Subject: Six-speed gearbox cassette for our middleweight twin

We need a six-speed, pedal-shifted motorcycle gearbox that we can slide into the crankcase from the clutch side as one unit, without splitting the case. We will build 40,000 a year for a mid-price motorcycle, so cost matters, but not before reliability.

The clutch delivers up to 120 N m to the box, in first gear only in bursts. We want ratios of about 2.4, 1.7, 1.35, 1.1, 0.95 and 0.85, each within 5%. It must not jump out of gear or engage two gears at once, and neutral must be easy to find between first and second. It should run 50,000 km unopened, in engine oil from -10 to 120 °C.

The cover may take up to 205 x 175 mm on the crankcase, and the unit may be 340 mm long over the shafts. Complete with its sprocket it should stay under 10 kg.

These things are fixed:
- The chain is a 520, on a 15-tooth sprocket opposite the clutch. Chain noise counts in our drive-by test.
- In the crankcase's far wall the output runs in a 6305 bearing and a lip seal for 35 mm, and the input in a bearing of 20 mm bore.
- Oil comes from that wall at 3 bar.
- Our shift pawl pulls round 4.4 mm pins at 15.5 mm radius, a sixth of a turn per stroke.

Shaft positions and bolt pattern are yours; we will bore the crankcase to suit. The clutch hub will be broached to your shaft. Please let the sprocket and its fastening travel on the unit, so that nothing gets lost before our line fits them.

We have die casting, forging, pressing, sintering, machining, gear cutting, heat treatment, grinding, welding, wire forming, rubber and plastics moulding and plating, in house or close by, and the usual suppliers of standard parts.

**Design reasoning**

## What first gear does to the box

I reckon the loads at 136 N m, 13% above the brief. First gear is 39/16 = 2.44, so the output carries 136 x 2.44 = 332 N m.

- **Chain:** the 15-tooth sprocket has a pitch radius of 38.2 mm, so the chain pulls 332 / 0.0382 = 8.7 kN.
- **First pair:** the pinion's working radius is 70 x 16/55 = 20.4 mm. The tangential force is 6.7 kN, or 7.2 kN along the line of action.
- **Output bearing in the cover:** with both loads in line but opposed, (7.2 x 155 + 8.7 x 30.5) / 175.5 = 7.9 kN.

This sets the order of the pairs from the cover: 1, 5, 3, 4, 6, 2. The two most heavily loaded pairs stand next to bearings, where they bend the shafts least.

## Choices that fix the layout

| Choice | Taken | Alternative, and why it loses |
|---|---|---|
| Shaft support | One plate; the crankcase carries the far ends | A second plate repeats a wall that the crankcase needs anyway for its bearings and seal |
| Shaft centres | 70 mm | 65 mm raises tooth force and flank pressure by 8%, where first gear is already the limit. At 80 mm, gear blanks that weigh about 5.5 kg as plain discs gain 31% at equal face width, which breaks the 10 kg limit |
| Selector | Grooved drum, 41 mm diameter | A flat cam disc needs three tracks of 6.2 + 2 x 4.5 = 15.2 mm side by side: over 90 mm across, plus levers to turn the motion along the shafts |
| Free gears | Plain bushes, 34 mm | 2.5 mm rollers on the same sleeve need a 39 mm bore, and leave 0.5 mm to the dog windows of first and second |
| Output bearing in the cover | Double-row 20 x 42 x 16 | A single-row 6004, rated near 9.5 kN, lasts under 2 million turns at 7.9 kN |

## Six pairs on one centre distance

All gears have module 2.5. The tooth sums run from 55 to 57: 56 teeth give 70 mm as they are, and profile shift brings the other pairs there. The second pair has 25° flanks to lower its flank pressure; the others have 20°. The output/input counts are 39/16, 36/21, 32/24, 30/27, 28/29 and 26/30.

In each pair one gear turns with its shaft and the other runs free. Three splined sliders have three dogs at each end. A dog stands 4 mm high, clears the free gear by 1 mm in neutral, and enters it by 3.5 mm after 4.5 mm of travel.

The flanks are undercut by 8°. In first, the dogs carry 332 / 0.0255 = 13 kN, and the undercut turns 13 x tan 8° = 1.8 kN of that into a pull that keeps the gear in, before friction. The price is that the rider must ease the torque to shift.

## One gear at a time

Each of three drum grooves guides one fork. Its ramps are centred 19° from a gear position, so the old gear is drawn out before the next goes in. The closed groove ends stop the drum at first and sixth.

A star on the drum's end carries the six pawl pins and six valleys. A sprung roller rests in a valley, and a shallow notch on the lobe between first and second holds neutral. I estimate 31 to 38 N at the roller; the feel has to be tested.

## Oil to the teeth and the bushes

A pipe from the far wall sprays each mesh through a 1 mm hole, then feeds a drilled gallery in the plate. At its end a 1.5 mm orifice in a cast nozzle meters oil into the hollow output shaft, where cross holes reach the bushes. The nozzle reaches 3 mm into the shaft with 0.25 mm of clearance all round, so the turning shaft needs no pressure seal. The engine feeds the input shaft's bore from its far end.

## Bearings in a hot aluminium plate

The seats are bored 0.025 mm under the outer rings. Aluminium outgrows steel by about 0.01 mm per metre and kelvin, so the grip is gone after 40 K on the 62 mm ring and 60 K on the 42 mm one. Shoulders and screwed retainers therefore hold all three bearings.

## Two equal shaft noses

Both shafts end in the same seat, spline and M20 x 1.5 thread. The sprocket's stack travels on the input nose, with a 17 mm sleeve in the place that the 6305 takes on the output shaft. A collar runs in the 35 mm seal, over an O-ring that stops oil creeping along the shaft.

The neck behind the sprocket spline is 21.3 mm and sees 16 x 332,000 / (π x 21.3³) = 175 MPa in shear, and the chain adds 8.7 kN x 12.5 mm = 109 N m, or 115 MPa, in bending. The chain bends the 25 mm bearing seat with 8.7 kN x 30.5 mm = 265 N m, or 173 MPa. Rubber rings on the sprocket soften the chain's landing.

The lock washer is a flat 38 mm disc and travels flat under the tightened nut. Folded for transport, it would have to be replaced when the stack moves to the output shaft. It stands (38 - 27) / 2 = 5.5 mm past the nut's flats, and that rim is folded up only there.

## Pieces and how 40,000 a year are made

| Pieces | Material | Process, and what it asks |
|---|---|---|
| Bearing plate | Aluminium A380 | Die-cast, then bored: draft, even walls, 0.5 mm stock on seats |
| Gears | 16MnCr5 | Forged, turned, hobbed, carburised; free gears' bores ground; round window corners |
| Shafts | 16MnCr5 | Input forged, output from bar; hobbed, carburised, seats ground; threads left soft; fillet at the output's far bearing shoulder shot-peened by an outside service |
| Drum | 16MnCr5 | Turned; grooves milled as straight cuts at nine indexed places |
| Forks | 16MnCr5 | Forged: one parting plane, raised ear pads |
| Fork rods, bushes, output collar | 16MnCr5 | Turned from tube, carburised, ground |
| Star cam | Sintered steel | Pressed: few levels, no undercuts |
| Thrust and bearing washers | C45 | Blanked, hardened |
| Lever, rod retainers, lock washer | DC01 | Blanked |
| Bearing tab; drum retainer | S355; S235 | Blanked |
| Lever collar, roller rivet | C10C | Cold-headed: modest steps |
| Detent spring | Spring steel | Coiled |
| Oil pipe; sleeve | S235; C45 | Turned from tube |
| Sprocket; damper | C45; NBR | Forged, cut, induction hardened; rubber moulded on |

Bearings, circlips, snap rings, screws, the star's bolt, the lever's washer, dowel pin, nut, plug and O-ring are bought. The small screws have a locking patch.

## Building it from the plate outward

1. Heat the plate; fit the input and drum bearings, then the output shaft with its bearing. Screw on the bearing tab.
2. Add the first wheel, then the input shaft with the fifth pinion on it.
3. Stack both shafts pair by pair from their far ends. Press in the drum.
4. Lay each fork in its gear and swing it into the drum. Slide in the rods; press in the pipe.
5. Fit the detent lever, then the star while the lever is held back.
6. Fit the sprocket stack and tighten its nut. Leave the lock washer flat.

## Check against the brief

| Target | Verdict |
|---|---|
| Ratios within 5% | Met; sixth is furthest off, 0.867 against 0.85 (2%) |
| 120 N m | Not shown: the loads are worked out at 136 N m, the strength of first gear's teeth and the output shaft's neck not yet. Then to be tested |
| 50,000 km unopened | To be tested, after working out how long first gear's flanks and the double-row bearing last under the bursts |
| Stays in gear, neutral easy to find | To be tested |
| Never two gears at once | Met by the drum's grooves: the old dogs are out about 25° into the stroke, the next enter at about 35° |
| Cover within 205 x 175 mm | Met: 184 x 155 mm |
| Length within 340 mm | Met: 309 mm |
| Under 10 kg | Met: 9.3 kg |
| 520 chain, 15 teeth | Met: 15 teeth at 15.875 mm pitch |
| Far bearings, seal, pawl | Met: seats of 25 and 20 mm, 35 mm collar, six 4.4 mm pins at 15.5 mm radius |
| In from one side as a unit | Open: the crankcase's opening must clear the first wheel, which stands about 11 mm past one edge of the plate, so the plate can't cover it there. I must ask the buyer whether the crankcase allows that |
| Sprocket travels on the unit | Met, with its fastening: the lock washer travels flat under the tightened nut, and is folded only on the output shaft |
| Oil at 3 bar, -10 to 120 °C | To be tested |
| Chain noise | To be tested |
| 40,000 a year at mid-price cost | Processes suit the volume; not costed |

I accept these weak spots:

- No gear's flanks are ground. First gear's have a limited life at steady full torque; whether it covers the bursts in 50,000 km stays open, and if it doesn't, that pair must be made wider.
- Free gears have 0.2 mm of end float, but up to 0.4 mm once the circlips shift in their grooves. The stacks need that play to go together.
- The splines have 25° flanks, so a hub to DIN 5480 does not fit.
- The oil holes cross the shaft bores deep inside, and need thermal deburring by an outside service.
- Detent lever and roller are riveted, and replaced as one spare.

One more I don't accept: unpeened, the output shaft's far bearing shoulder has a fatigue margin of only about 1.3, an estimate, and a break there could throw the chain and lock the rear wheel. The shoulder's fillet is therefore shot-peened, a bought-in operation on every shaft. What that gains is still to be tested: before release a fatigue test must show a margin of at least 1.5, as is usual where a break can hurt the rider.

design.py (build123d, millimetres) builds the pieces and their assembly, and ends with product, the parts list, where each made piece names the folder of its shop programs. Its other words: bodies: what moves as one, the first standing still; joins: how the copies of a body hold; joints: a tree, each at 0 in the pose drawn; stops: copies that meet at the end of a range; couples: gears, screws, belts and cables; followers: pushed along until they touch; springs: their two ends; order: each copy with the way it comes from, and how far; show: about six seconds of the product at work; stands: false if it is held, hung or bolted down; mounted: what a wall, door or bench holds; pushed: stays until it is moved on; part_of: the larger machine; yearly: how many are made in a year; spec: the ratings, loads, sizes and flows of such a product; turn: leaves its place by turning; lead: screwed in along its way. Part 1 of 2:

FILE: design.py
"""Six-speed motorcycle gearbox cassette, standing in first gear.

Sizes are in the plate's frame: the origin lies on the input axis in the joint face, and z points out of the engine.
"""
from collections import namedtuple
from math import acos, atan2, cos, degrees, hypot, pi, radians, sin, tan

from build123d import *


def polar(radius, angle):
    return Vector(radius * cos(radians(angle)), radius * sin(radians(angle)))


def heading(way):
    return degrees(atan2(way.Y, way.X))


# Axes
CENTRES, SHAFT_LINE = 70, 136
INPUT, OUTPUT, DRUM = Vector(0, 0), polar(CENTRES, SHAFT_LINE), Vector(-68.5, -17.2)
ROD_PITCH = 32
RODS = [DRUM + polar(ROD_PITCH, angle) for angle in (141, -27)]
PIVOT = Vector(-77, 27.3)

# Bearings: bore, outside, width, and the z of the back face
INPUT_BEARING, OUTPUT_BEARING = (25, 62, 17, 0), (20, 42, 16, 0)  # 6305 and double-row 3004
DRUM_BEARING, ROLLER = (25, 47, 12, 2), (5, 16, 5, 20.5)  # 6005 and 625
PRESS, K5, G6, RUN, BUSH_RUN, LEAD_IN = 0.02, 0.01, 0.01, 0.05, 0.08, 0.5  # K5: a shaft tight in a ball bearing; G6: one that slides in
N7 = 0.025  # an outer ring in the plate, which is heated to take it; retainers hold all three when the oil is hot
INPUT_SEAT, OUTPUT_SEAT, DRUM_SEAT = (size[1] - N7 for size in (INPUT_BEARING, OUTPUT_BEARING, DRUM_BEARING))

# Plate
RIM, DECK, FLOOR, CAP, RING, EAR = 20, 14, 4, 26, 21, 4
DRAFT, POCKET_DRAFT, CAST_STOCK = 1.5, 3, 0.5
BOLT_BOSS, BOLT_HOLE, BOLT_PAD, SPOT_FACE, CAP_R, RING_R, LIP_R = 7.3, 8.5, 0.5, 14, 25.3, 38.5, 28.5
HIGH_BOLTS = [(47.5, 13.5), (20.5, 55), (-6, 93.5), (-104.5, 79.5), (-111.5, 39)]
LOW_BOLTS = [(-108.5, -6), (-57, -46.5), (36.5, -36.5)]
BOLT_SEATS = [(HIGH_BOLTS, RIM + BOLT_PAD), (LOW_BOLTS, DECK + BOLT_PAD)]  # for M8 socket screws, ISO 4762
DOWELS, DOWEL_HOLE, DOWEL_SEAT = [(3, 86.3), (-113, 26), (43, -24)], 6.5, (10, 7)  # seats for hollow dowels
POST, POST_TOP, PIN_BOSS, PIVOT_TOP = (-118.5, 12.5), 28, (-43.2, 26), 16
BLIND_THREADS = [(POST, POST_TOP, (5, 0.8, 12), 6.5), (PIN_BOSS, CAP + 0.5, (6, 1, 7), 8)]  # place, top, thread, chamfer
DATE_PAD, EJECTOR_PADS = (-10, 70), [(-24, 94), (-126, 25)]
GALLERY_WAY, GALLERY_LENGTH, GALLERY_Z, GALLERY_R = -5, 90, 24, 7
GALLERY_BORE, BORE_Z, GALLERY_DEPTH, PLUG_D, PLUG, PLUG_SEAT, PASSAGE = 6.2, 26.5, 88, 8, 3.5, 5, 5.5
NOZZLE_D, NOZZLE_Z, ORIFICE, ORIFICE_X = 12.5, (16.5, 22), 1.5, 2.8  # meters the oil into the output shaft
GALLERY = Pos(OUTPUT) * Rot(Z=GALLERY_WAY)
GALLERY_MOUTH = GALLERY * Pos(GALLERY_LENGTH, 0, BORE_Z) * Rot(Y=90)
PIPE, PIPE_D, PIPE_SPIGOT, PIPE_BORE, PIPE_SEAT, PIPE_END = OUTPUT + polar(82.5, GALLERY_WAY), 7, 6, 4, 12, -132
PIPE_PRESS = 0.03
JET, JETS = 1, ((-12.5, 0), (-34.5, 0), (-62, 0), (-95, 0), (-121, 0), (-124.5, 25))  # a spray hole for each mesh: z and slant
SCREW_HOLE, SUNK_HOLE, SUNK_HEAD, ROD_TAB = 6.6, 5.5, 11.2, 12
TAB_SCREWS = [polar(41.5, angle) for angle in (135, 202, 303)]
ROD_SCREWS = [Vector(-98.4, 13.7), Vector(-26.5, -39.5)]
DRUM_SCREW_PITCH, DRUM_SCREW_ANGLES = 28.5, (98, 53)
DRUM_SCREWS = [DRUM + polar(DRUM_SCREW_PITCH, angle) for angle in DRUM_SCREW_ANGLES]

# Teeth. The flanks stay as hobbed and hardened, without shaving
Teeth = namedtuple("Teeth", "module count shift angle", defaults=[20])
ADDENDUM, DEDENDUM = 0.9, 1.25
PINIONS = {1: Teeth(2.5, 16, 0.7), 2: Teeth(2.5, 21, 0, 25), 3: Teeth(2.5, 24, 0), 4: Teeth(2.5, 27, -0.2), 5: Teeth(2.5, 29, -0.25), 6: Teeth(2.5, 30, 0)}
WHEELS = {1: Teeth(2.5, 39, -0.17), 2: Teeth(2.5, 36, -0.48, 25), 3: Teeth(2.5, 32, 0), 4: Teeth(2.5, 30, -0.27), 5: Teeth(2.5, 28, -0.22), 6: Teeth(2.5, 26, 0)}
# Splines after DIN 5480, 30 x 0.8 x 36 and 25 x 0.8 x 30, with the hob's full depth and its 25 degrees in place of 30
SPLINE, END_SPLINE = Teeth(0.8, 36, -0.25, 25), Teeth(0.8, 30, -0.4, 25)
BACKLASH, SPLINE_PLAY = 0.1, 0.07

# Gears, dogs and what holds them on the shafts
FACE, SECOND_FACE, BUSH_D, SHORT_HUB, LONG_HUB, FLOAT, OIL_GROOVE = 13, 17.5, 34, 12, 18.5, 0.2, (30.6, 3)
TRAVEL, DOG, DOG_GAP, DOG_ANGLE, DOG_COUNT = 4.5, 4, 5, 22, 3
UNDERCUT, UNDERCUT_R, WINDOW_LAND = 8, 3, 0.3
SLIDER_DOGS, CLUSTER_DOGS = (23, 28), (21.5, 26.5)
WINDOWS, WINDOW_ANGLE, WINDOW_IN, WINDOW_OUT, WINDOW_CORNER = 6, 40, 20, 36.5, 3.2
RECESS_R, WEB_R, WEB_STEP, DOG_BOSS_R, HUB_R = 20.5, 39, 1.5, 32, 21.5
GROOVE, GROOVE_R, FLANGE = 6.1, 19.5, 3.4
WASHER, WASHER_D, CLIP, CLIP_GROOVE, CLIP_SEAT = 1.5, 38, 1.5, 1.6, 28.6  # DIN 471 circlip for a 30 mm shaft
SLIDER = FACE + GROOVE + FLANGE
MIDDLE = 2 * (LONG_HUB + DOG - FACE) + FLOAT + WASHER
CLUSTER = 2 * FACE + MIDDLE

# The dog face of each free gear, and the middle of each fork in neutral
Z1 = -23
Z5 = Z1 - DOG_GAP - SLIDER
Z3 = Z5 - DOG_GAP
Z4 = Z3 - CLUSTER
Z6 = Z4 - DOG_GAP
Z2 = Z6 - SLIDER - DOG_GAP
FORK_Z = {"fifth": Z5 + FLANGE + GROOVE / 2, "cluster": Z3 - CLUSTER / 2, "sixth": Z6 - FLANGE - GROOVE / 2}
FIRST_PINION = (Z1 + 1.5, Z1 + 19.5)

# The back end of each bush on its shaft, and of each washer and circlip beside it
BUSH_Z = {1: Z1 + DOG, 2: Z2 - DOG - SHORT_HUB, 3: Z3 - DOG - LONG_HUB, 4: Z4 + DOG, 5: Z5 + DOG, 6: Z6 - DOG - LONG_HUB}
BUSH_Z = {gear: z - FLOAT / 2 for gear, z in BUSH_Z.items()}
BUSH = {gear: (SHORT_HUB if gear < 3 else LONG_HUB) + FLOAT for gear in BUSH_Z}
WASHER_BEHIND = {gear: z - WASHER for gear, z in BUSH_Z.items()}
WASHER_BEFORE = {gear: z + BUSH[gear] for gear, z in BUSH_Z.items()}
CLIP_BEHIND = {gear: z - CLIP_GROOVE for gear, z in WASHER_BEHIND.items()}
CLIP_BEFORE = {gear: z + WASHER for gear, z in WASHER_BEFORE.items()}
SECOND_PINION = (Z2 + WEB_STEP - SECOND_FACE, WASHER_BEHIND[6])
OIL_Z = {gear: z + BUSH[gear] / 2 for gear, z in BUSH_Z.items()}
INPUT_WASHERS = [WASHER_BEHIND[5], WASHER_BEFORE[6], WASHER_BEHIND[6]]
OUTPUT_WASHERS = [WASHER_BEHIND[4], WASHER_BEFORE[4], WASHER_BEFORE[3], WASHER_BEHIND[1], WASHER_BEFORE[1], WASHER_BEFORE[2], WASHER_BEHIND[2]]
INPUT_CLIPS = [CLIP_BEHIND[5], CLIP_BEFORE[6], SECOND_PINION[0] - CLIP_GROOVE]
OUTPUT_CLIPS = [CLIP_BEFORE[3], CLIP_BEHIND[4], CLIP_BEHIND[1], CLIP_BEFORE[1], CLIP_BEFORE[2], CLIP_BEHIND[2]]

# Shafts. Both noses are alike and take the same stack from the shoulder on: washer, sleeve, O-ring, collar, sprocket or clutch hub, lock washer and nut.
# On the output shaft the crankcase's 6305 takes the sleeve's place, with its outer ring floating.
THREAD, PITCH, THREAD_RELIEF = 20, 1.5, (17.6, 2.5)
NOSE, INPUT_BORE, OUTPUT_END = 87, 12, -222
BEARING_WASHER, SLEEVE, OUTPUT_COLLAR = (25.2, 34, 2), (25.15, 31, 17), (25.03, 35, 13)  # bore, outside, length; the collar runs in a 35 mm lip seal
NOSE_SEAT, NECK_CONE, RUN_OUT, END_SPLINE_LENGTH, END_NECK, NECK_FILLET = 23, 5.5, 8, 16, 10.65, 2
SEAT_FILLET = 0.6  # where the output shaft's bearing seat meets its long spline; shot-peened after grinding
O_RING, O_RING_SEAT, COLLAR_LEAD = (20.8, 2.4), NECK_CONE + 1, (0.7, 1.2)  # JIS B 2401 P21, in the neck under the collar
INPUT_END, INPUT_JOURNAL, INPUT_WEB, SPLINES_END, NECK, SHOULDER = -171, 20 - G6, (-33, -13), -157, 13.15, 18.4  # the web shuts the oil bore off from the nose
SLIDING_SEAT, INPUT_SEAT_END, OUTPUT_SEAT_END = INPUT_BEARING[0] - G6, INPUT_BEARING[2] + NOSE_SEAT, SPLINES_END - NOSE_SEAT
BUSH_SEAT, BUSH_SEAT_Z, INPUT_SPLINE_TOP = 13.7, WASHER_BEFORE[5] - 11, WASHER_BEFORE[5] - 15  # carries the fifth pinion's bush past the spline's end
OUTPUT_TOP, OUTPUT_SPLINE_TOP, OUTPUT_BORE, OUTPUT_BORE_END, OIL_HOLE = 19.5, -1, 13, -148, 2
JOURNAL_CLIP, JOURNAL_CLIP_GROOVE, JOURNAL_CLIP_SEAT = 1.2, 1.3, 19  # DIN 471 circlip for a 20 mm shaft
INPUT_TEETH = [(PINIONS[1], *FIRST_PINION), (SPLINE, SPLINES_END, INPUT_SPLINE_TOP),
               (END_SPLINE, INPUT_SEAT_END + RUN_OUT, INPUT_SEAT_END + RUN_OUT + END_SPLINE_LENGTH)]
OUTPUT_TEETH = [(SPLINE, SPLINES_END, OUTPUT_SPLINE_TOP), (END_SPLINE, OUTPUT_SEAT_END - RUN_OUT - END_SPLINE_LENGTH, OUTPUT_SEAT_END - RUN_OUT)]

# Sprocket for 520 chain (ISO 10190: 15.875 pitch, 10.16 rollers); the flanks are straight
SPROCKET_TEETH, CHAIN_PITCH, ROLLER_SEAT, SPROCKET_R, TOOTH_WIDTH = 15, 15.875, 5.15, 42, 5.8
SPROCKET_HUB, DAMPER, DAMPER_WIDTH, DAMPER_KEYS = 10, (25.4, 32.5), 13, (29, 5, 4)
LOCK_WASHER, LOCK_WASHER_D, NUT, NUT_AF, NUT_TURN = 1.6, 38, 10, 27, 11
SPROCKET_BOSS = (19, 9)  # radius and reach of the hub behind
SLEEVE_Z = INPUT_BEARING[2] + BEARING_WASHER[2]
SPROCKET_Z = SLEEVE_Z + SLEEVE[2] + OUTPUT_COLLAR[2] + SPROCKET_BOSS[1]
WASHER_Z = SPROCKET_Z + SPROCKET_HUB / 2

# Drum and forks
DRUM_R, DRUM_NECK, DRUM_BODY, DRUM_TOP, DRUM_END, DRUM_BORE, DRUM_THREAD = 20.5, 15, (-126, -28), 14.1, -142, 22, 15
TRACK, TRACK_FLOOR = 6.2, 14.5
INDEX, RAMP_WAY, RAMP, RAMP_BLEND = 60, 19, 3.6, 4  # a ramp's middle lies 19 degrees from its gear, which leaves the fork a dwell there
CROSSING = 4.5 * INDEX  # between fifth and sixth, one ramp runs on into the next
FACETS = sorted([k * INDEX + RAMP_WAY for k in range(6)] + [k * INDEX - RAMP_WAY for k in (1, 2, 3)])
SHIFTS = {"fifth": (1, 0, -1, 0, 0, 0), "cluster": (0, 0, 0, 0, 1, -1), "sixth": (0, -1, 0, 1, 0, 0)}
PIN_WAY, PIN_SIDE = 147, {"fifth": 0, "cluster": 180, "sixth": 0}
PIN_D, PIN_TIP, PIN_EDGE, PIN_FLAT, PIN_RELIEF = 5.92, 17.1, 0.8, 9.3, 13
ROD_D, ROD_BORE, ROD_END, ROD_RING_Z, ROD_RING_SEAT = 12, 8, -150, 12, 14
FORK_BOSS, FORK_BOSS_R, FORK_WEB, FORK_EAR, FORGE_DRAFT = 34, 10.3, 4.6, 5.95, 5

# Star and detent
STAR_TIP, STAR_LOBE, STAR_VALLEY, STAR_ROOT, STAR_Z, DETENT_WAY = 20.2, 5, 5, 15.3, (21, 25.5), 43
STAR_RECESS, STAR_FLOOR, ROLLER_PITCH, NOTCH, RIVET, RIVET_HEAD = 19, 17, 23.8, 1.5, 4.95, (6, 0.8)
ROLLER_PIN = ROLLER[0] - G6  # the rivet's ground seat in the roller
STAR_PIN, STAR_PIN_LENGTH, STAR_PIN_PITCH, STAR_PIN_WAY, STAR_PIN_DEPTH = 4, 12, 6.9, 253, 6
STAR_SPIGOT, SPIGOT_PLAY, SPIGOT_Z, DRUM_FLOOR, STAR_HUB, PAWL_PIN, PAWL_PITCH = 21, 0.03, 10.4, 10.1, 12, 4.4, 15.5
ROLLER_AT = DRUM + polar(ROLLER_PITCH, DETENT_WAY)
LEVER, LEVER_WAY, LEVER_Z, SHEET, DRUM_RETAINER = (ROLLER_AT - PIVOT).length, heading(ROLLER_AT - PIVOT), 26, 2, 4
LEVER_FRAME = Pos(PIVOT) * Rot(Z=LEVER_WAY)
COLLAR_D, COLLAR_NECK, LEVER_HOLE, COLLAR_TOP, PIVOT_WASHER = 12, 10, 10.25, LEVER_Z + SHEET + 0.3, 1.6
WIRE, COIL_R, COIL_Z, COIL_PITCH, COIL_ANGLE, PRELOAD = 2.3, 7.5, 17.25, 2.4, 970, 33
SPRING_LEGS, HOOK_R, SPRING_RIB = (15, 9, 1), 2.8, 9.65
LEVER_SWING = PRELOAD + 17  # the lever goes on clear of the slack spring's hook


def tip_radius(teeth):
    return teeth.module * (teeth.count / 2 + teeth.shift + ADDENDUM)


def root_radius(teeth):
    return teeth.module * (teeth.count / 2 + teeth.shift - DEDENDUM)


def belt(wheels):
    """The face inside a belt that runs anticlockwise round wheels (x, y, radius); a negative radius makes a hollow."""
    runs = []
    for (x0, y0, r0), (x1, y1, r1) in zip(wheels, wheels[1:] + wheels[:1]):
        way = Vector(x1 - x0, y1 - y0)
        out = polar(1, heading(way) - degrees(acos((r0 - r1) / way.length)))
        runs.append(Edge.make_line(Vector(x0, y0) + out * r0, Vector(x1, y1) + out * r1))
    bends = [Edge.make_tangent_arc(a @ 1, a % 1, b @ 0) for a, b in zip(runs, runs[1:] + runs[:1])]
    return Face(Wire([edge for pair in zip(runs, bends) for edge in pair]))


def wheel(centre, radius):
    return (*tuple(centre)[:2], radius)


def drafted(wheels, z0, z1, angle, edge=0):
    """A belt's outline at z0, tapering to z1, where its edge is rounded."""
    with BuildPart() as body:
        extrude(belt(wheels), abs(z1 - z0))
        draft(body.faces().filter_by(Plane.XY, reverse=True), Plane.XY, angle)
        if edge:
            fillet(body.faces().sort_by(Axis.Z)[-1].edges(), edge)
    return Pos(0, 0, z0) * (body.part if z1 > z0 else body.part.mirror(Plane.XY))


def turned(profile):
    """The solid of a closed profile of (radius, z)."""
    with BuildPart() as body:
        with BuildSketch(Plane.XZ):
            Polygon(*profile, align=None)
        revolve(axis=Axis.Z)
    return body.part


def tube(inside, outside, z0, z1, edge=0):
    """The profile of a tube from its diameters, with chamfers outside."""
    r, big = inside / 2, outside / 2
    return [(r, z0), *([(big - edge, z0), (big, z0 + edge), (big, z1 - edge), (big - edge, z1)] if edge else [(big, z0), (big, z1)]), (r, z1)]


def boss(centre, radius, z0, z1, edge=0.6, foot=1.5):
    """A round cast boss that stands on z0 with a fillet at its foot."""
    wide = radius + (z1 - z0) * tan(radians(DRAFT))
    with BuildPart() as body:
        with BuildSketch(Plane.XZ) as section:
            Polygon((0, z0 - 1), (wide + foot, z0 - 1), (wide + foot, z0), (wide, z0), (radius, z1), (0, z1), align=None)
            fillet(section.vertices().sort_by_distance((wide, z0))[0], foot)
            fillet(section.vertices().sort_by_distance((radius, z1))[0], edge)
        revolve(axis=Axis.Z)
    return Pos(centre) * body.part


def tapped(d, pitch, depth):
    """A blind tapped hole below z = 0."""
    core, end = (d - pitch) / 2, -depth - 2 * pitch
    return turned([(0, 0), (0, end - 0.6 * core), (core, end), (core, -depth), (d / 2, -depth), (d / 2, 0)])


def half_gap(teeth, r):
    """Half the angle between two involute flanks at radius r."""
    module, count, shift, angle = teeth
    pitch_r, alpha = module * count / 2, radians(angle)
    roll = acos(pitch_r * cos(alpha) / r)
    at_pitch = (module * (pi / 2 - 2 * shift * tan(alpha)) + BACKLASH) / 2 / pitch_r
    return degrees(at_pitch + tan(roll) - roll - tan(alpha) + alpha)


def tooth_gaps(teeth, z0, z1):
    """What the hob takes out; one gap lies on x."""
    module, count, shift, angle = teeth
    depth = (DEDENDUM - 0.2 - shift) * module
    form_r, top_r = hypot(module * count / 2 - depth, depth / tan(radians(angle))), tip_radius(teeth) + 0.1 * module
    left, right = ([polar(r, side * half_gap(teeth, r)) for r in (form_r, (2 * form_r + top_r) / 3, top_r)] for side in (1, -1))
    with BuildPart() as gap:
        with BuildSketch(Plane.XY.offset(z0)):
            with BuildLine():
                ThreePointArc(right[0], (root_radius(teeth), 0), left[0])
                ThreePointArc(left)
                Polyline(left[2], (top_r + 1, 0), right[2])
                ThreePointArc(right)
            make_face()
        extrude(amount=z1 - z0)
    return [Rot(Z=k * 360 / count) * gap.part for k in range(count)]


def spline_bore(teeth):
    return tip_radius(teeth) - 1.5 * teeth.module


def spline_hole(teeth):
    """The corners of the broached hole that slides on a spline; its flanks are straight"""
    half = [(r, half_gap(teeth, r) - degrees(SPLINE_PLAY / r)) for r in (spline_bore(teeth), tip_radius(teeth) + 0.1 * teeth.module)]
    corners = [(r, -angle) for r, angle in half[::-1]] + half
    return [tuple(polar(r, angle + k * 360 / teeth.count))[:2] for k in range(teeth.count) for r, angle in corners]


def broached(teeth):
    with BuildPart() as hole:
        with BuildSketch():
            Polygon(*spline_hole(teeth), align=None)
        extrude(amount=40, both=True)
    return hole.part


def sector(inner, outer, angle, corner=0):
    """A window for a dog, centred on x."""
    with BuildSketch() as face:
        with BuildLine():
            for r in (inner, outer):
                CenterArc((0, 0), r, -angle / 2, angle)
            for side in (-angle / 2, angle / 2):
                Line(polar(inner, side), polar(outer, side))
        make_face()
        if corner:
            fillet(face.vertices(), corner)
    return face.face()


# Plate

def by_cap(angle, radius):
    """A pocket's corner next to the closed boss."""
    return wheel(OUTPUT + polar(CAP_R + radius + 0.2, angle), radius)


def gallery_section(x, radius, low):
    """Round above its axis and drafted below it, down to z = low."""
    foot = radius - 1 + tan(radians(DRAFT)) * (GALLERY_Z - low)
    section = belt([(0, GALLERY_Z, radius), (-foot, low - 1, 1), (foot, low - 1, 1)])
    return (Plane.YZ.offset(x) * section).split(Plane.XY.offset(low))


def make_gallery():
    """The oil gallery along x, heavier at its plugged end."""
    r, big, step = GALLERY_R, GALLERY_R + 1, GALLERY_LENGTH - 12
    with BuildPart() as gallery:
        extrude(gallery_section(0, r, DECK), step - 4, dir=(1, 0, 0))
        loft([gallery_section(step - 4, r, DECK), gallery_section(step, big, DECK)], ruled=True)
        extrude(gallery_section(step, big, -CAST_STOCK), 13, dir=(1, 0, 0))
        split(bisect_by=Plane((GALLERY_LENGTH, 0, GALLERY_Z), z_dir=(-1, 0, -tan(radians(DRAFT)))))
        with Locations((0, 0, GALLERY_Z)):
            Sphere(r - 0.02)
        # the blend into the closed boss
        with BuildSketch(Plane.YZ) as blend:
            with Locations((0, CAP - 1)):
                Rectangle(r + 1.2, 2.3, align=Align.MIN)
            with Locations((r + 1.1, CAP + 2.1)):
                Circle(2.15, mode=Mode.SUBTRACT)
        revolve(axis=Axis.Z, revolution_arc=180)
        extrude([blend.sketch.face(), blend.sketch.face().mirror(Plane.XZ)], 18.5, dir=(1, 0, 0))
    return gallery.part

def make_plate_casting():
    high, low = ([wheel(at, BOLT_BOSS) for at in bolts] for bolts in (HIGH_BOLTS, LOW_BOLTS))
    outline = [wheel(POST, 9.5), (-121, -1.2, -4), low[0], (-110, -33.5, -16), wheel(DRUM, 28), (-68, -50.5, -4), low[1], (-46, -53.5, -5),
               wheel(INPUT, 48.5), (26, -47.5, -4.5), low[2], wheel(DOWELS[2], 8.5), (53, -11, -7), (50.5, 2, -4), high[0], (46, 29.5, -8),
               (35.5, 45, 3), (31, 52, -3), high[1], (21.5, 75.5, -13), wheel(DOWELS[0], 8.3), (3, 98, -2.5), high[2],
               (-26, 112, -19.5), (-91.5, 98, -15), high[3], (-112, 68, -6), (-114.5, 53.5, -6), wheel(HIGH_BOLTS[4], 8.3)]
    decks = [[(-140, 27, 3), (-140, -65, 3), (65, -65, 3), (65, -10, 3), (41.5, -9, 3), wheel(INPUT, -RING_R), (-39, 17, 3.5),
              (-72, 41, 3), (-100.5, 36, 3), wheel(HIGH_BOLTS[4], -7.6)],
             [(12, 70, 3), (25, 100, 3), (6, 100, 3), (3, 86, 3)]]
    cap = wheel(OUTPUT, -CAP_R)
    pockets = [(RIM, FLOOR, [(-88.5, 75.8, 2.6), by_cap(140, 2.4), cap, by_cap(52, 2.4), (-20.5, 85.5, 3)]),
               (RIM, FLOOR, [(-98.7, 69.8, 3), (-102, 45.5, 3.3), by_cap(180, 2.4), cap, by_cap(156, 2.4)]),
               (RIM, 16, [(-8.5, 81.5, 4), by_cap(37, 2), cap, by_cap(4, 2), (11, 49, 2)]),
               (16, 10, [(-18.5, 55.3, 1.7), (7, 53, 1.8), (4.5, 57.5, 1.8)]),
               (DECK, FLOOR, [(-99.7, 34.5, 2.6), (-100.7, 26, 2.6), wheel(ROD_SCREWS[0], -8.5), (-88, 17, 2.4), wheel(PIVOT, -9.3), (-80.5, 38.7, 2.2)])]
    fields = [[(-99, -5.8, 1.5), (-100, -24, 1.5), (-96, -26, 1.5), wheel(DRUM, -26), (-94.5, -7.3, 1.5)],
              [(-49, -36.5, 1.5), (-46, -52, 1.5), (-38.5, -52, 1.5), (-38.5, -42.3, 1.5), wheel(RODS[1], -8.5)]]
    ears = [[(-31.5, 93.5, 1.5), (-31, 88, 1.5), (-10, 90, 1.5), (-10, 98, 1.5)], [(-126, 26, 3.5), (-126.5, 12, 2), (-115, 14, 2), (-119, 31, 2)]]
    with BuildPart() as plate:
        add(drafted(outline, -CAST_STOCK, RIM, DRAFT, 0.8))
        for deck in decks:
            add(drafted(deck, RIM + 1, DECK, POCKET_DRAFT, 1.2), mode=Mode.SUBTRACT)
        for top, floor, pocket in pockets:
            add(drafted(pocket, top, floor, POCKET_DRAFT, 1.2), mode=Mode.SUBTRACT)
        for field in fields:
            add(drafted(field, DECK + 1, DECK - 1.2, POCKET_DRAFT, 0.8), mode=Mode.SUBTRACT)
        for ear in ears:
            add(drafted(ear, -CAST_STOCK, EAR, POCKET_DRAFT, 0.6))
        # closed boss over the output bearing, ring round the input bearing
        with Locations(OUTPUT):
            add(turned([(0, DECK - 2), (CAP_R - 0.1, DECK - 2), (CAP_R - 0.4, RIM + 0.5), (20.5, CAP), (0, CAP)]))
        add(turned([(0, RIM - 1), (RING_R - 0.5, RIM - 1), (RING_R - 1.5, RING), (0, RING)]))
        with Locations(GALLERY):
            add(make_gallery())
        # bosses, the rib that the spring bears on, and pads
        add(boss(POST, 7, DECK, POST_TOP, foot=1))
        add(boss(PIN_BOSS, 7.2, DECK, CAP + 0.5))
        add(boss(PIVOT, 7.3, DECK, PIVOT_TOP, foot=0.8))
        with Locations(LEVER_FRAME):
            add(drafted([(9, SPRING_RIB, 1.2), (19, SPRING_RIB, 1.2), (15, 18, 1.2), (7, 13, 1.2)], DECK - 1, RING, POCKET_DRAFT, 0.5))
        with Locations([(*at, seat + CAST_STOCK) for centres, seat in BOLT_SEATS for at in centres]):
            Cone(6.7, 6.6, 2, align=(Align.CENTER, Align.CENTER, Align.MAX))
        with Locations((*DATE_PAD, 16)):
            Cone(6.3, 5.8, 1)
        with Locations(*[(*at, EAR) for at in EJECTOR_PADS]):
            Cone(2.2, 1.9, 0.8)
        # cored from behind
        add(plate_hollows() + cored_seats(), mode=Mode.SUBTRACT)
    return plate.part


def plate_hollows():
    """Cored from behind to keep the walls even"""
    ring = wheel(INPUT, -35.3)
    hollows = [(12.5, [(-8, 83, 3), (-25.5, 64.5, 2), (4.5, 64, 2)]),
               (6, [(-19, 57.5, 2), (-19, 55, 2), (10, 52, 2), (4, 57, 2)]),
               (16, [(-24, 48.5, 2), (-24.7, 37, 2), (-21.5, 31, 2), ring, (32, 24, 2.2), (22.5, 43.5, 2.2)]),
               (10, [(-37.3, -8, 2.5), ring, (-33, 19.5, 2.5), (-66, 21.5, 2.5), (-64, 14, 2.5), wheel(DRUM_SCREWS[1], -6)]),
               (10, [(-119, 13, 3.5), (-108, 5.5, 3), (-108.5, 14, 2.5)]),
               (10, [(-99, -13, 2.4), (-98.5, -9, 2.4)]), (10, [(-82, 11, 2.4), (-76.5, 18.5, 2.4)]), (10, [(-48, -42, 2.4), (-34, -43, 2)]),
               *[(top, [wheel(polar(38.5, start), 3), wheel(INPUT, 41.3), wheel(polar(38.5, end), 3), ring]) for top, start, end in ((16, -4, 22), (10, -46, -17), (10, -147, -68))]]
    cores = {10: [(-74, 36.5), (-69, 30), (-18.5, -42.5), (-120, 20), (-106, 20)], 13: [(12, 59), (-36.5, 26.5), (-30, 21), (-96, 77.5), (-25.5, 57), (-14, 89)]}
    savers = [Pos(at) * turned([(0, -CAST_STOCK), (2.3, -CAST_STOCK), (1.6, top - 0.6), (1, top), (0, top)]) for top, places in cores.items() for at in places]
    under_gallery = [GALLERY * drafted([(start, 0, 2.5), (end, 0, 2.5)], 12, NOZZLE_Z[1], 2, 0.5) for start, end in ((14, 17.9), (27.3, 71))]
    return [*savers, *under_gallery, *(drafted(hollow, -CAST_STOCK, top, POCKET_DRAFT, 1) for top, hollow in hollows)]


def cored_seats():
    """The three bearing seats as cast, with stock for boring. The roof of the closed boss carries the nozzle."""
    (a, a_top), (b, b_top), (c, c_top) = ((size[1] / 2 - CAST_STOCK, size[2] + size[3]) for size in (INPUT_BEARING, OUTPUT_BEARING, DRUM_BEARING))
    back, c_floor = -CAST_STOCK, DRUM_BEARING[3] + CAST_STOCK
    (tip, root), nozzle = NOZZLE_Z, NOZZLE_D / 2 + CAST_STOCK
    room = turned([(0, back), (b + 0.2, back), (b - 0.3, b_top - CAST_STOCK), (18.5, b_top - CAST_STOCK), (18, root - 1.5), (16.5, root), (0, root)])
    room -= turned([(4.75, tip), (nozzle - 0.25, tip), (nozzle, root), (4.5, root)])
    return [turned([(0, back), (a + 0.2, back), (a - 0.3, a_top - CAST_STOCK), (LIP_R - 0.2, a_top - CAST_STOCK), (LIP_R, RING), (0, RING)]),
            Pos(OUTPUT) * room,
            Pos(DRUM) * turned([(0, back), (20.6, back), (20.4, c_floor), (c - 0.3, c_floor), (c + 0.2, c_top), (0, c_top)])]


def make_bearing_plate():
    up = (Align.CENTER, Align.CENTER, Align.MIN)
    with BuildPart() as plate:
        add(make_plate_casting())
        split(bisect_by=Plane.XY)
        # bearing seats, each from its mouth to its floor
        for centre, d, mouth, floor in ((INPUT, INPUT_SEAT, 0, INPUT_BEARING[2]), (OUTPUT, OUTPUT_SEAT, 0, OUTPUT_BEARING[2]), (DRUM, DRUM_SEAT, DECK, DRUM_BEARING[3])):
            lead = LEAD_IN if floor > mouth else -LEAD_IN
            add(Pos(centre) * turned([(0, mouth), (d / 2 + LEAD_IN, mouth), (d / 2, mouth + lead), (d / 2, floor), (0, floor)]), mode=Mode.SUBTRACT)
        # the nozzle and its orifice
        with Locations(GALLERY):
            add([turned(tube(NOZZLE_D, NOZZLE_D + 16, OUTPUT_BEARING[2], NOZZLE_Z[1])), Pos(X=ORIFICE_X) * turned(tube(0, ORIFICE, 0, BORE_Z))], mode=Mode.SUBTRACT)
        # holes from the joint face
        holes = [(HIGH_BOLTS + LOW_BOLTS, BOLT_HOLE, RING), (DOWELS, DOWEL_HOLE, RING), (DOWELS, *DOWEL_SEAT), (RODS, ROD_D, DECK), (TAB_SCREWS, 6, CAP),
                 ([PIPE], PIPE_SPIGOT, PIPE_SEAT + 1), ([PIPE], PASSAGE, BORE_Z - 1)]
        for centres, d, depth in holes:
            with Locations(centres):
                Cylinder(d / 2, depth, align=up, mode=Mode.SUBTRACT)
        with Locations(PIPE):
            Cone(PIPE_SPIGOT / 2 + 0.3, 0, PIPE_SPIGOT / 2 + 0.3, align=up, mode=Mode.SUBTRACT)
        # from the front: spot faces, seats for the rods' rings, tapped holes
        with Locations([(*at, seat) for centres, seat in BOLT_SEATS for at in centres]):
            Cylinder(SPOT_FACE / 2, 12, align=up, mode=Mode.SUBTRACT)
        with Locations([at + (0, 0, ROD_RING_Z) for at in RODS]):
            Cylinder(ROD_RING_SEAT / 2, DECK - ROD_RING_Z, align=up, mode=Mode.SUBTRACT)
        with Locations(ROD_SCREWS):
            Cylinder(3, DECK, align=up, mode=Mode.SUBTRACT)
        with Locations(DRUM_SCREWS):
            Cylinder(2.5, DECK, align=up, mode=Mode.SUBTRACT)
        with Locations(PIVOT):
            Cylinder(3, PIVOT_TOP, align=up, mode=Mode.SUBTRACT)
        for centre, top, thread, mouth in BLIND_THREADS:
            with Locations((*centre, top)):
                add(tapped(*thread), mode=Mode.SUBTRACT)
                Cone(0, mouth / 2, mouth / 2, align=(Align.CENTER, Align.CENTER, Align.MAX), mode=Mode.SUBTRACT)
        # the gallery, with a seat for its plug
        r, seat = GALLERY_BORE / 2, PLUG_D / 2
        with Locations(GALLERY_MOUTH):
            add(turned([(0, 1), (0, -GALLERY_DEPTH - 0.6 * r), (r, -GALLERY_DEPTH), (r, -PLUG_SEAT - 0.6 * (seat - r)), (seat, -PLUG_SEAT), (seat, 1)]), mode=Mode.SUBTRACT)
    return plate.part


def bearing_tab_outline():
    """It laps over the outer rings of both shaft bearings"""
    left, low = (wheel(at, 7) for at in TAB_SCREWS[1:])
    over_input = [wheel(polar(30.7, 312), 3), wheel(INPUT, -27.5), wheel(polar(30.7, 118), 3)]
    over_output = [wheel(OUTPUT + polar(21.2, -10), 3), wheel(OUTPUT, -18), wheel(OUTPUT + polar(21.2, -80), 3)]
    return [left, wheel(INPUT, 39), low, *over_input, *over_output]


def make_bearing_tab():
    with BuildPart() as tab:
        extrude(belt(bearing_tab_outline()), SHEET)
        with Locations(TAB_SCREWS):
            Hole(SCREW_HOLE / 2)
    return tab.part


def rod_retainer_outline():
    return [(0, 0, 6.5), (ROD_TAB - 1.5, -6.3, 1.5), (ROD_TAB - 1.5, 6.3, 1.5)]


def make_rod_retainer():
    with BuildPart() as retainer:
        extrude(belt(rod_retainer_outline()), SHEET)
        Hole(SCREW_HOLE / 2)
    return retainer.part


def drum_retainer_outline():
    return [*(wheel(polar(DRUM_SCREW_PITCH, angle), 8.3) for angle in DRUM_SCREW_ANGLES[::-1]), (0, 0, -20)]


def make_drum_retainer():
    with BuildPart() as retainer:
        extrude(belt(drum_retainer_outline()), DRUM_RETAINER)
        with Locations([polar(DRUM_SCREW_PITCH, angle) + (0, 0, DRUM_RETAINER) for angle in DRUM_SCREW_ANGLES]):
            CounterSinkHole(SUNK_HOLE / 2, SUNK_HEAD / 2, counter_sink_angle=90)
    return retainer.part


def pipe_profile():
    """Tight in the plate; the last 5 mm of the far end slide into an O-ring of the crankcase."""
    r, big, tight, free = PIPE_BORE / 2, PIPE_D / 2, (PIPE_SPIGOT + PIPE_PRESS) / 2, (PIPE_SPIGOT - RUN) / 2
    return [(r, PIPE_END), (free - 0.5, PIPE_END), (free, PIPE_END + 1), (free, PIPE_END + PIPE_SEAT), (big, PIPE_END + PIPE_SEAT + 2),
            (big, 0), (tight, 0), (tight, PIPE_SEAT - 1), (tight - 0.5, PIPE_SEAT), (r, PIPE_SEAT)]


def oil_hole(z, slant=0, d=OIL_HOLE):
    """A cross hole from the axis out along x, slanted toward the far end."""
    return Pos(Z=z) * Rot(Y=slant) * Solid.make_cylinder(d / 2, 20, Plane.YZ)


def make_oil_pipe():
    with BuildPart() as pipe:
        add(turned(pipe_profile()))
        add([oil_hole(z, slant, JET) for z, slant in JETS], mode=Mode.SUBTRACT)
    return pipe.part


# Shafts: the profiles rise in z

def spline_profile(z0, z1, clips):
    r, seat = tip_radius(SPLINE), CLIP_SEAT / 2
    grooves = [point for z in sorted(clips) for point in ((r, z), (seat, z), (seat, z + CLIP_GROOVE), (r, z + CLIP_GROOVE))]
    return [(r - LEAD_IN, z0), (r, z0 + LEAD_IN), *grooves, (r, z1)]


def nose_profile(seat, end):
    """From a seat's end outward: cone, hob run-out, sprocket spline, relief and thread."""
    way, r = (1 if end > seat else -1), tip_radius(END_SPLINE)
    a, b, c = (seat + way * step for step in (RUN_OUT, RUN_OUT + END_SPLINE_LENGTH, RUN_OUT + END_SPLINE_LENGTH + THREAD_RELIEF[1]))
    relief, thread = THREAD_RELIEF[0] / 2, THREAD / 2
    return [(SLIDING_SEAT / 2, seat), (END_NECK, seat + way * NECK_CONE), (END_NECK, a), (r, a + way * 2), (r, b - way * LEAD_IN), (r - LEAD_IN, b),
            (relief, b), (relief, c), (thread, c), (thread, end - way * 1.2), (thread - 1.2, end)]


def make_shaft(profile, toothed, oiled):
    """Thermal deburring takes the burrs off where the oil holes cross the bore, before hardening."""
    with BuildPart() as shaft:
        add(turned(profile))
        fillet(shaft.edges().filter_by(GeomType.CIRCLE).filter_by(lambda edge: abs(edge.radius - END_NECK) < 0.01), NECK_FILLET)
        for teeth, z0, z1 in toothed:
            add(tooth_gaps(teeth, z0, z1), mode=Mode.SUBTRACT)
        add([oil_hole(OIL_Z[gear]) for gear in oiled], mode=Mode.SUBTRACT)
    return shaft.part


def input_profile():
    seat, tip, shoulder = (INPUT_BEARING[0] + K5) / 2, tip_radius(PINIONS[1]), WASHER_BEFORE[5]
    bore, journal, (low, high) = INPUT_BORE / 2, INPUT_JOURNAL / 2, INPUT_WEB
    return [(bore, INPUT_END), (journal - 1, INPUT_END), (journal, INPUT_END + 1), (journal, SPLINES_END),
            *spline_profile(SPLINES_END, INPUT_SPLINE_TOP, INPUT_CLIPS), (NECK, INPUT_SPLINE_TOP), (NECK, BUSH_SEAT_Z), (BUSH_SEAT, BUSH_SEAT_Z), (BUSH_SEAT, shoulder),
            (SHOULDER, shoulder), (SHOULDER, FIRST_PINION[0]), (tip, FIRST_PINION[0]), (tip, FIRST_PINION[1]), (17, FIRST_PINION[1]), (17, 0),
            (seat, 0), (seat, INPUT_BEARING[2]), (SLIDING_SEAT / 2, INPUT_BEARING[2] + 1), *nose_profile(INPUT_SEAT_END, NOSE),
            (bore, NOSE), (bore, high), (0, high - 0.36 * bore), (0, low + 0.36 * bore), (bore, low)]


def make_input_shaft():
    return make_shaft(input_profile(), INPUT_TEETH, (5, 6))


def output_profile():
    journal, bore, seat, clip = (OUTPUT_BEARING[0] + K5) / 2, OUTPUT_BORE / 2, JOURNAL_CLIP_SEAT / 2, OUTPUT_BEARING[2]
    return [(0, OUTPUT_END), *nose_profile(OUTPUT_SEAT_END, OUTPUT_END)[::-1], (SLIDING_SEAT / 2, SPLINES_END),
            *spline_profile(SPLINES_END, OUTPUT_SPLINE_TOP, OUTPUT_CLIPS), (12.5, OUTPUT_SPLINE_TOP), (12.5, 0),
            (journal, 0), (journal, clip), (seat, clip), (seat, clip + JOURNAL_CLIP_GROOVE), (journal, clip + JOURNAL_CLIP_GROOVE),
            (journal, OUTPUT_TOP - LEAD_IN), (journal - LEAD_IN, OUTPUT_TOP), (bore, OUTPUT_TOP), (bore, OUTPUT_BORE_END), (0, OUTPUT_BORE_END - 0.36 * bore)]


def make_output_shaft():
    with BuildPart() as shaft:
        add(make_shaft(output_profile(), OUTPUT_TEETH, (1, 2, 3, 4)))
        fillet(shaft.edges().filter_by_position(Axis.Z, SPLINES_END - 0.01, SPLINES_END + 0.01).sort_by(SortBy.LENGTH)[-1], SEAT_FILLET)
    return shaft.part


# Gears

def rim(teeth, z0, z1):
    """The outside of a toothed rim, with chamfered tooth ends."""
    r = tip_radius(teeth)
    return [(r - 0.8, z0), (r, z0 + 0.8), (r, z1 - 0.8), (r - 0.8, z1)]


def free_gear(speed):
    """Teeth, their span in z, and the turned profile. The dog face is z = 0, with a recess for washer and circlip."""
    teeth, back = (WHEELS if speed < 5 else PINIONS)[speed], DOG + BUSH[speed] - FLOAT
    span = {1: (2, back + 3), 2: (-WEB_STEP, back), 3: (0, FACE), 4: (0, FACE)}.get(speed, (back - FACE, back))
    before = {1: [(WEB_R, 0), (WEB_R + 2, span[0])], 2: [(WEB_R - 1, 0), (WEB_R, span[0])], 3: [], 4: []}.get(speed, [(DOG_BOSS_R, 0), (DOG_BOSS_R, span[0])])
    behind = {1: [(WEB_R + 2, span[1]), (WEB_R, back)], 3: [(HUB_R + 1, FACE), (HUB_R, back)], 4: [(HUB_R + 1, FACE), (HUB_R, back)]}.get(speed, [])
    return teeth, span, [(BUSH_D / 2, DOG), (RECESS_R, DOG), (RECESS_R, 0), *before, *rim(teeth, *span), *behind, (BUSH_D / 2, back)]


def dog_window(speed):
    """Radii and depth: through windows in the two large wheels, pockets in the other free gears."""
    if speed < 3:
        return WINDOW_IN, WINDOW_OUT, DOG + SHORT_HUB
    return BUSH_D / 2 - 2, (SLIDER_DOGS if speed < 5 else CLUSTER_DOGS)[1] + WINDOW_CORNER, DOG


def undercut_ends(speed, side):
    """The middles of the round ends of the undercut in one flank of a window."""
    inner, outer, _ = dog_window(speed)
    off = UNDERCUT_R - (DOG - WINDOW_LAND) * tan(radians(UNDERCUT))
    return [Vector(along, -side * off).rotate(Axis.Z, side * WINDOW_ANGLE / 2) for along in (inner + 3.1, outer - 3.5)]

def make_free_gear(speed):
    (teeth, span, profile), (inner, outer, depth) = free_gear(speed), dog_window(speed)
    undercuts = [drafted([wheel(end, UNDERCUT_R) for end in undercut_ends(speed, side)], DOG, -1, UNDERCUT) for side in (-1, 1)]
    with BuildPart() as gear:
        add(turned(profile))
        with BuildSketch():
            with PolarLocations(0, WINDOWS):
                add(sector(inner, outer, WINDOW_ANGLE, WINDOW_CORNER))
        extrude(amount=depth, mode=Mode.SUBTRACT)
        with PolarLocations(0, WINDOWS):
            add(undercuts, mode=Mode.SUBTRACT)
        add(tooth_gaps(teeth, *span), mode=Mode.SUBTRACT)
    return gear.part


def sliding_gear(name):
    """Toothed rims, dog faces, dog radii and the turned profile. The middle of the fork groove is z = 0."""
    half, bore = GROOVE / 2, spline_bore(SPLINE)
    groove = [(GROOVE_R, -half), (GROOVE_R, half)]
    if name == "cluster":
        (inner, outer), z0, z1 = CLUSTER_DOGS, -CLUSTER / 2, CLUSTER / 2
        rims = [(PINIONS[4], z0, z0 + FACE), (PINIONS[3], z1 - FACE, z1)]
        outside = [(outer, z0), *rim(*rims[0]), (outer, z0 + FACE), (outer, -half), *groove, (outer, half), (outer, z1 - FACE), *rim(*rims[1])]
    else:
        (inner, outer), z0, z1 = SLIDER_DOGS, -half - FLANGE, half + FACE
        rims = [(WHEELS[5 if name == "fifth" else 6], half, z1)]
        outside = [(outer, -half), *groove, *rim(*rims[0])]
    profile = [(bore, z0), (inner, z0), (inner, z0 - DOG), (outer, z0 - DOG), *outside, (outer, z1), (outer, z1 + DOG), (inner, z1 + DOG), (inner, z1), (bore, z1)]
    return rims, (z0, z1), (inner, outer), profile


def make_sliding_gear(name):
    rims, (z0, z1), (inner, outer), profile = sliding_gear(name)
    with BuildPart() as gap:
        with BuildSketch():
            Polygon((0, 0), *(polar(2 * outer, side * (180 / DOG_COUNT - DOG_ANGLE / 2)) for side in (-1, 1)), align=None)
        extrude(amount=DOG + 1, taper=UNDERCUT)
        add(turned(tube(2 * inner - 0.4, 2 * outer + 0.4, -1, DOG + 2)), mode=Mode.INTERSECT)
    with BuildPart() as gear:
        add(turned(profile))
        with Locations(Pos(Z=z0) * Rot(X=180), Pos(Z=z1)), PolarLocations(0, DOG_COUNT, start_angle=180 / DOG_COUNT):
            add(gap.part, mode=Mode.SUBTRACT)
        for toothed in rims:
            add(tooth_gaps(*toothed), mode=Mode.SUBTRACT)
        add(broached(SPLINE), mode=Mode.SUBTRACT)
    return gear.part


def second_pinion_profile():
    bore, top = spline_bore(SPLINE), SECOND_PINION[1] - SECOND_PINION[0]
    return [(bore, 0), *rim(PINIONS[2], 0, SECOND_FACE), (WASHER_D / 2, SECOND_FACE), (WASHER_D / 2, top), (bore, top)]


def make_second_pinion():
    with BuildPart() as gear:
        add(turned(second_pinion_profile()))
        add(tooth_gaps(PINIONS[2], 0, SECOND_FACE), mode=Mode.SUBTRACT)
        add(broached(SPLINE), mode=Mode.SUBTRACT)
    return gear.part


def make_thrust_washer():
    with BuildPart() as washer:
        with BuildSketch():
            Circle(WASHER_D / 2)
            Polygon(*spline_hole(SPLINE), align=None, mode=Mode.SUBTRACT)
        extrude(amount=WASHER)
    return washer.part


def bush_profile(hub):
    """A ring groove in the middle takes the oil to the hole, however the bush is put on."""
    bore, length, (d, width) = spline_bore(SPLINE), hub + FLOAT, OIL_GROOVE
    high, low = (length + width) / 2, (length - width) / 2
    return [*tube(2 * bore, BUSH_D - BUSH_RUN, 0, length, LEAD_IN), (bore, high), (d / 2, high), (d / 2, low), (bore, low)]


def make_bush(hub):
    with BuildPart() as bush:
        add(turned(bush_profile(hub)))
        add([broached(SPLINE), oil_hole((hub + FLOAT) / 2)], mode=Mode.SUBTRACT)
    return bush.part


# Shift mechanism

def fork_level(fork, turn):
    """Where a fork stands at a turn of the drum, off the ramps."""
    gear = round(turn / INDEX)
    return FORK_Z[fork] + TRAVEL * SHIFTS[fork][gear] * (abs(turn - gear * INDEX) < RAMP_WAY)


def track(fork):
    """A groove as straight cuts in place of one cut on a rotary axis: the facet of each, and its path across and along the drum"""
    turns = [way - PIN_SIDE[fork] + lap for lap in (-360, 0, 360) for way in FACETS]
    cuts = []
    for before, turn, after in zip(turns, turns[1:], turns[2:]):
        first, last = max((before + turn) / 2, 0), min((turn + after) / 2, 5 * INDEX)
        if first < last:
            y0, y1 = (end(r * sin(radians(turn - at)) for r in (PIN_TIP + PIN_EDGE, DRUM_R)) for end, at in ((max, first), (min, last)))
            a, b, flat = fork_level(fork, first), fork_level(fork, last), RAMP + 1.3
            path = [(y0, a), (y1, a)] if a == b else [(max(y0, flat), a), (RAMP, a), (-RAMP, b), (min(y1, -flat), b)]
            cuts.append((-(turn + PIN_SIDE[fork]) % 360, path[first == CROSSING:len(path) - (last == CROSSING)]))
    return cuts


def track_slot(path):
    if len(path) == 2:
        return belt([wheel(end, TRACK / 2) for end in path])
    return Face(Wire(FilletPolyline(path, radius=RAMP_BLEND).edges()).offset_2d(TRACK / 2))


def drum_profile():
    journal, z, bore = (DRUM_BEARING[0] + K5) / 2, DRUM_BEARING[3], DRUM_BORE / 2
    return [(0, DRUM_BODY[1] - 3 + 0.36 * bore), (bore, DRUM_BODY[1] - 3), (bore, DRUM_END), (DRUM_NECK - 0.5, DRUM_END), (DRUM_NECK, DRUM_END + 1),
            (DRUM_NECK, DRUM_BODY[0] - 1), (DRUM_R, DRUM_BODY[0]), (DRUM_R, DRUM_BODY[1]), (DRUM_NECK, DRUM_BODY[1] + 3), (DRUM_NECK, z),
            (journal, z), (journal, DRUM_TOP - 1), (journal - 0.5, DRUM_TOP), (STAR_SPIGOT / 2, DRUM_TOP), (STAR_SPIGOT / 2, DRUM_FLOOR), (0, DRUM_FLOOR)]


def make_shift_drum():
    """Its x points at the guide pins of the output forks, in first gear; it shifts up anticlockwise."""
    cuts = [Rot(Z=way) * Solid.extrude(Plane.YZ.offset(TRACK_FLOOR) * track_slot(path), (DRUM_R, 0, 0)) for fork in SHIFTS for way, path in track(fork)]
    with BuildPart() as drum:
        add(turned(drum_profile()))
        for cut in cuts:
            add(cut, mode=Mode.SUBTRACT)
        with Locations((0, 0, DRUM_FLOOR)):
            add(tapped(6, 1, DRUM_THREAD), mode=Mode.SUBTRACT)
        with Locations(polar(STAR_PIN_PITCH, STAR_PIN_WAY - PIN_WAY) + (0, 0, DRUM_FLOOR)):
            Hole(STAR_PIN / 2 - PRESS / 2, STAR_PIN_DEPTH)
    return drum.part


def fork_layout(fork):
    """The fork's place, with x along its guide pin; and, seen from there, the gear's axis and the drum's."""
    rod, shaft = (RODS[1], INPUT) if fork == "cluster" else (RODS[0], OUTPUT)
    way = PIN_WAY + PIN_SIDE[fork] + 180
    return Pos(rod) * Rot(Z=way), (shaft - rod).rotate(Axis.Z, -way), (DRUM - rod).rotate(Axis.Z, -way)


def make_fork_forging(fork, ear):
    _, gear, drum = fork_layout(fork)
    stub = drum.X - PIN_TIP + 1
    way, ring, sweep = heading(gear), GROOVE_R + 5, 40
    near, far = FORK_BOSS_R - 1 + sweep + 0.3, ring + 3.8 + sweep + 0.3
    flare = degrees(acos((near**2 + gear.length**2 - far**2) / (2 * near * gear.length)))
    right, left = ([wheel(polar(near, way + side * flare), -sweep), wheel(gear, ring + 3.8), wheel(gear + polar(ring, way + side * 88), 3.9)] for side in (-1, 1))
    outline = [(0, 0, FORK_BOSS_R - 1), *right, wheel(gear, 4 - ring), *left[::-1]]
    with BuildPart() as forging:
        add(drafted(outline, 0, FORK_WEB / 2, FORGE_DRAFT + 2, 1))
        extrude(Face(Wire.make_circle(FORK_BOSS_R)), FORK_BOSS / 2, taper=FORGE_DRAFT)
        fillet(forging.edges().sort_by(Axis.Z)[-1], 2)
        for side in (-1, 1):
            add(drafted([wheel(gear + polar(ring, way + side * angle), 3.2) for angle in (88, 106)], 0, ear / 2, FORGE_DRAFT + 2, 0.4))
        mirror(about=Plane.XY)
        with Locations(Pos(Y=drum.Y) * Rot(Y=90)):
            add(turned([(0, 4), (4.8, 4), (4.2, stub - 1), (3, stub - 0.2), (0, stub)]))
    return forging.part


def make_fork(fork):
    drum = fork_layout(fork)[2]
    length, r = drum.X - PIN_TIP - PIN_FLAT, PIN_D / 2
    with BuildPart() as piece:
        add(make_fork_forging(fork, FORK_EAR))
        with Locations(Pos(PIN_FLAT, drum.Y) * Rot(Y=90)):
            add(turned(tube(0, 2 * PIN_RELIEF, 0, 30)), mode=Mode.SUBTRACT)
            add(turned([(0, -2), (r, -2), (r, length - PIN_EDGE), (r - PIN_EDGE, length), (0, length)]))
        Hole((ROD_D + RUN) / 2)
    return piece.part


def rod_profile():
    r, bore, groove, z = (ROD_D - RUN / 2) / 2, ROD_BORE / 2, ROD_D / 2 - 0.5, ROD_RING_Z
    return [(bore, ROD_END), (r - 0.6, ROD_END), (r, ROD_END + 1), (r, z), (groove, z), (groove, z + 1.1), (r, z + 1.1), (r, DECK - 0.1), (bore, DECK - 0.1)]


def make_fork_rod():
    return turned(rod_profile())


def star_outline():
    wheels = [wheel(polar(pitch, DETENT_WAY + k * INDEX + turn), r) for k in range(6)
              for pitch, turn, r in ((STAR_ROOT + STAR_VALLEY, 0, -STAR_VALLEY), (STAR_TIP - STAR_LOBE, INDEX / 2, STAR_LOBE))]
    with BuildSketch() as star:
        add(belt(wheels))
        with Locations(polar(STAR_TIP - NOTCH + ROLLER[1] / 2, DETENT_WAY - INDEX / 2)):
            Circle(ROLLER[1] / 2, mode=Mode.SUBTRACT)  # neutral
        fillet(star.vertices().sort_by_distance(polar(STAR_TIP, DETENT_WAY - INDEX / 2))[:2], 1)
    return star.face()


def star_hub_outline():
    """Six round pins for the pawl, each tied to the hub by a narrow web"""
    wheels = ((0, 0, STAR_HUB), (13.6, -13, -1.5), (PAWL_PITCH, 0, PAWL_PIN / 2), (13.6, 13, -1.5))
    return belt([wheel(polar(pitch, DETENT_WAY + (k + 0.5) * INDEX + turn), r) for k in range(6) for pitch, turn, r in wheels])


def star_recess():
    r, top = STAR_RECESS / 2, STAR_Z[1]
    return turned([(0, STAR_FLOOR), (r, STAR_FLOOR), (r, top - 0.5), (r + 0.2, top - 0.5), (r + 0.7, top), (0, top)])


def make_star_cam():
    """Its spigot centres it in the drum."""
    with BuildPart() as star:
        add(turned(tube(0, STAR_SPIGOT - SPIGOT_PLAY, SPIGOT_Z, DRUM_TOP)))
        extrude(Pos(Z=DRUM_TOP) * star_hub_outline(), STAR_Z[0] - DRUM_TOP)
        extrude(Pos(Z=STAR_Z[0]) * star_outline(), STAR_Z[1] - STAR_Z[0], dir=(0, 0, 1))
        add(star_recess(), mode=Mode.SUBTRACT)
        Hole(SCREW_HOLE / 2)
        with Locations(polar(STAR_PIN_PITCH, STAR_PIN_WAY)):
            Hole((STAR_PIN + RUN) / 2)
    return star.part


def lever_outline():
    return [(0, 0, 8.5), (25, -9.3, -7.6), (LEVER, 0, 6.3), (27, 20, -15), (14.5, 5.5, 2), (10.3, 8.1, -1.6)]


def make_detent_lever():
    with BuildPart() as lever:
        extrude(belt(lever_outline()), SHEET)
        Hole(LEVER_HOLE / 2)
        with Locations((LEVER, 0)):
            Hole((ROLLER[0] + 0.1) / 2)
    return lever.part


def collar_profile():
    r, big, neck = SCREW_HOLE / 2 - 0.2, COLLAR_D / 2, COLLAR_NECK / 2
    return [(r, PIVOT_TOP), (big, PIVOT_TOP), (big, LEVER_Z), (neck, LEVER_Z), (neck, COLLAR_TOP), (r, COLLAR_TOP)]


def make_lever_collar():
    return turned(collar_profile())


def rivet_profile(roller_end, lever_end):
    """A collar between roller and lever, and a head or tail (diameter, height) at each end."""
    r, seat, low, high = RIVET / 2, ROLLER_PIN / 2, ROLLER[3], LEVER_Z + SHEET
    (a, bottom), (b, top) = (roller_end[0] / 2, low - roller_end[1]), (lever_end[0] / 2, high + lever_end[1])
    side = [(a, bottom), (a, low), (seat, low), (seat, low + ROLLER[2]), (4, low + ROLLER[2]), (4, LEVER_Z), (r, LEVER_Z), (r, high), (b, high), (b, top)]
    return [(0, bottom), *dict.fromkeys(side), (0, top)]


def make_roller_rivet():
    return turned(rivet_profile(RIVET_HEAD, RIVET_HEAD))
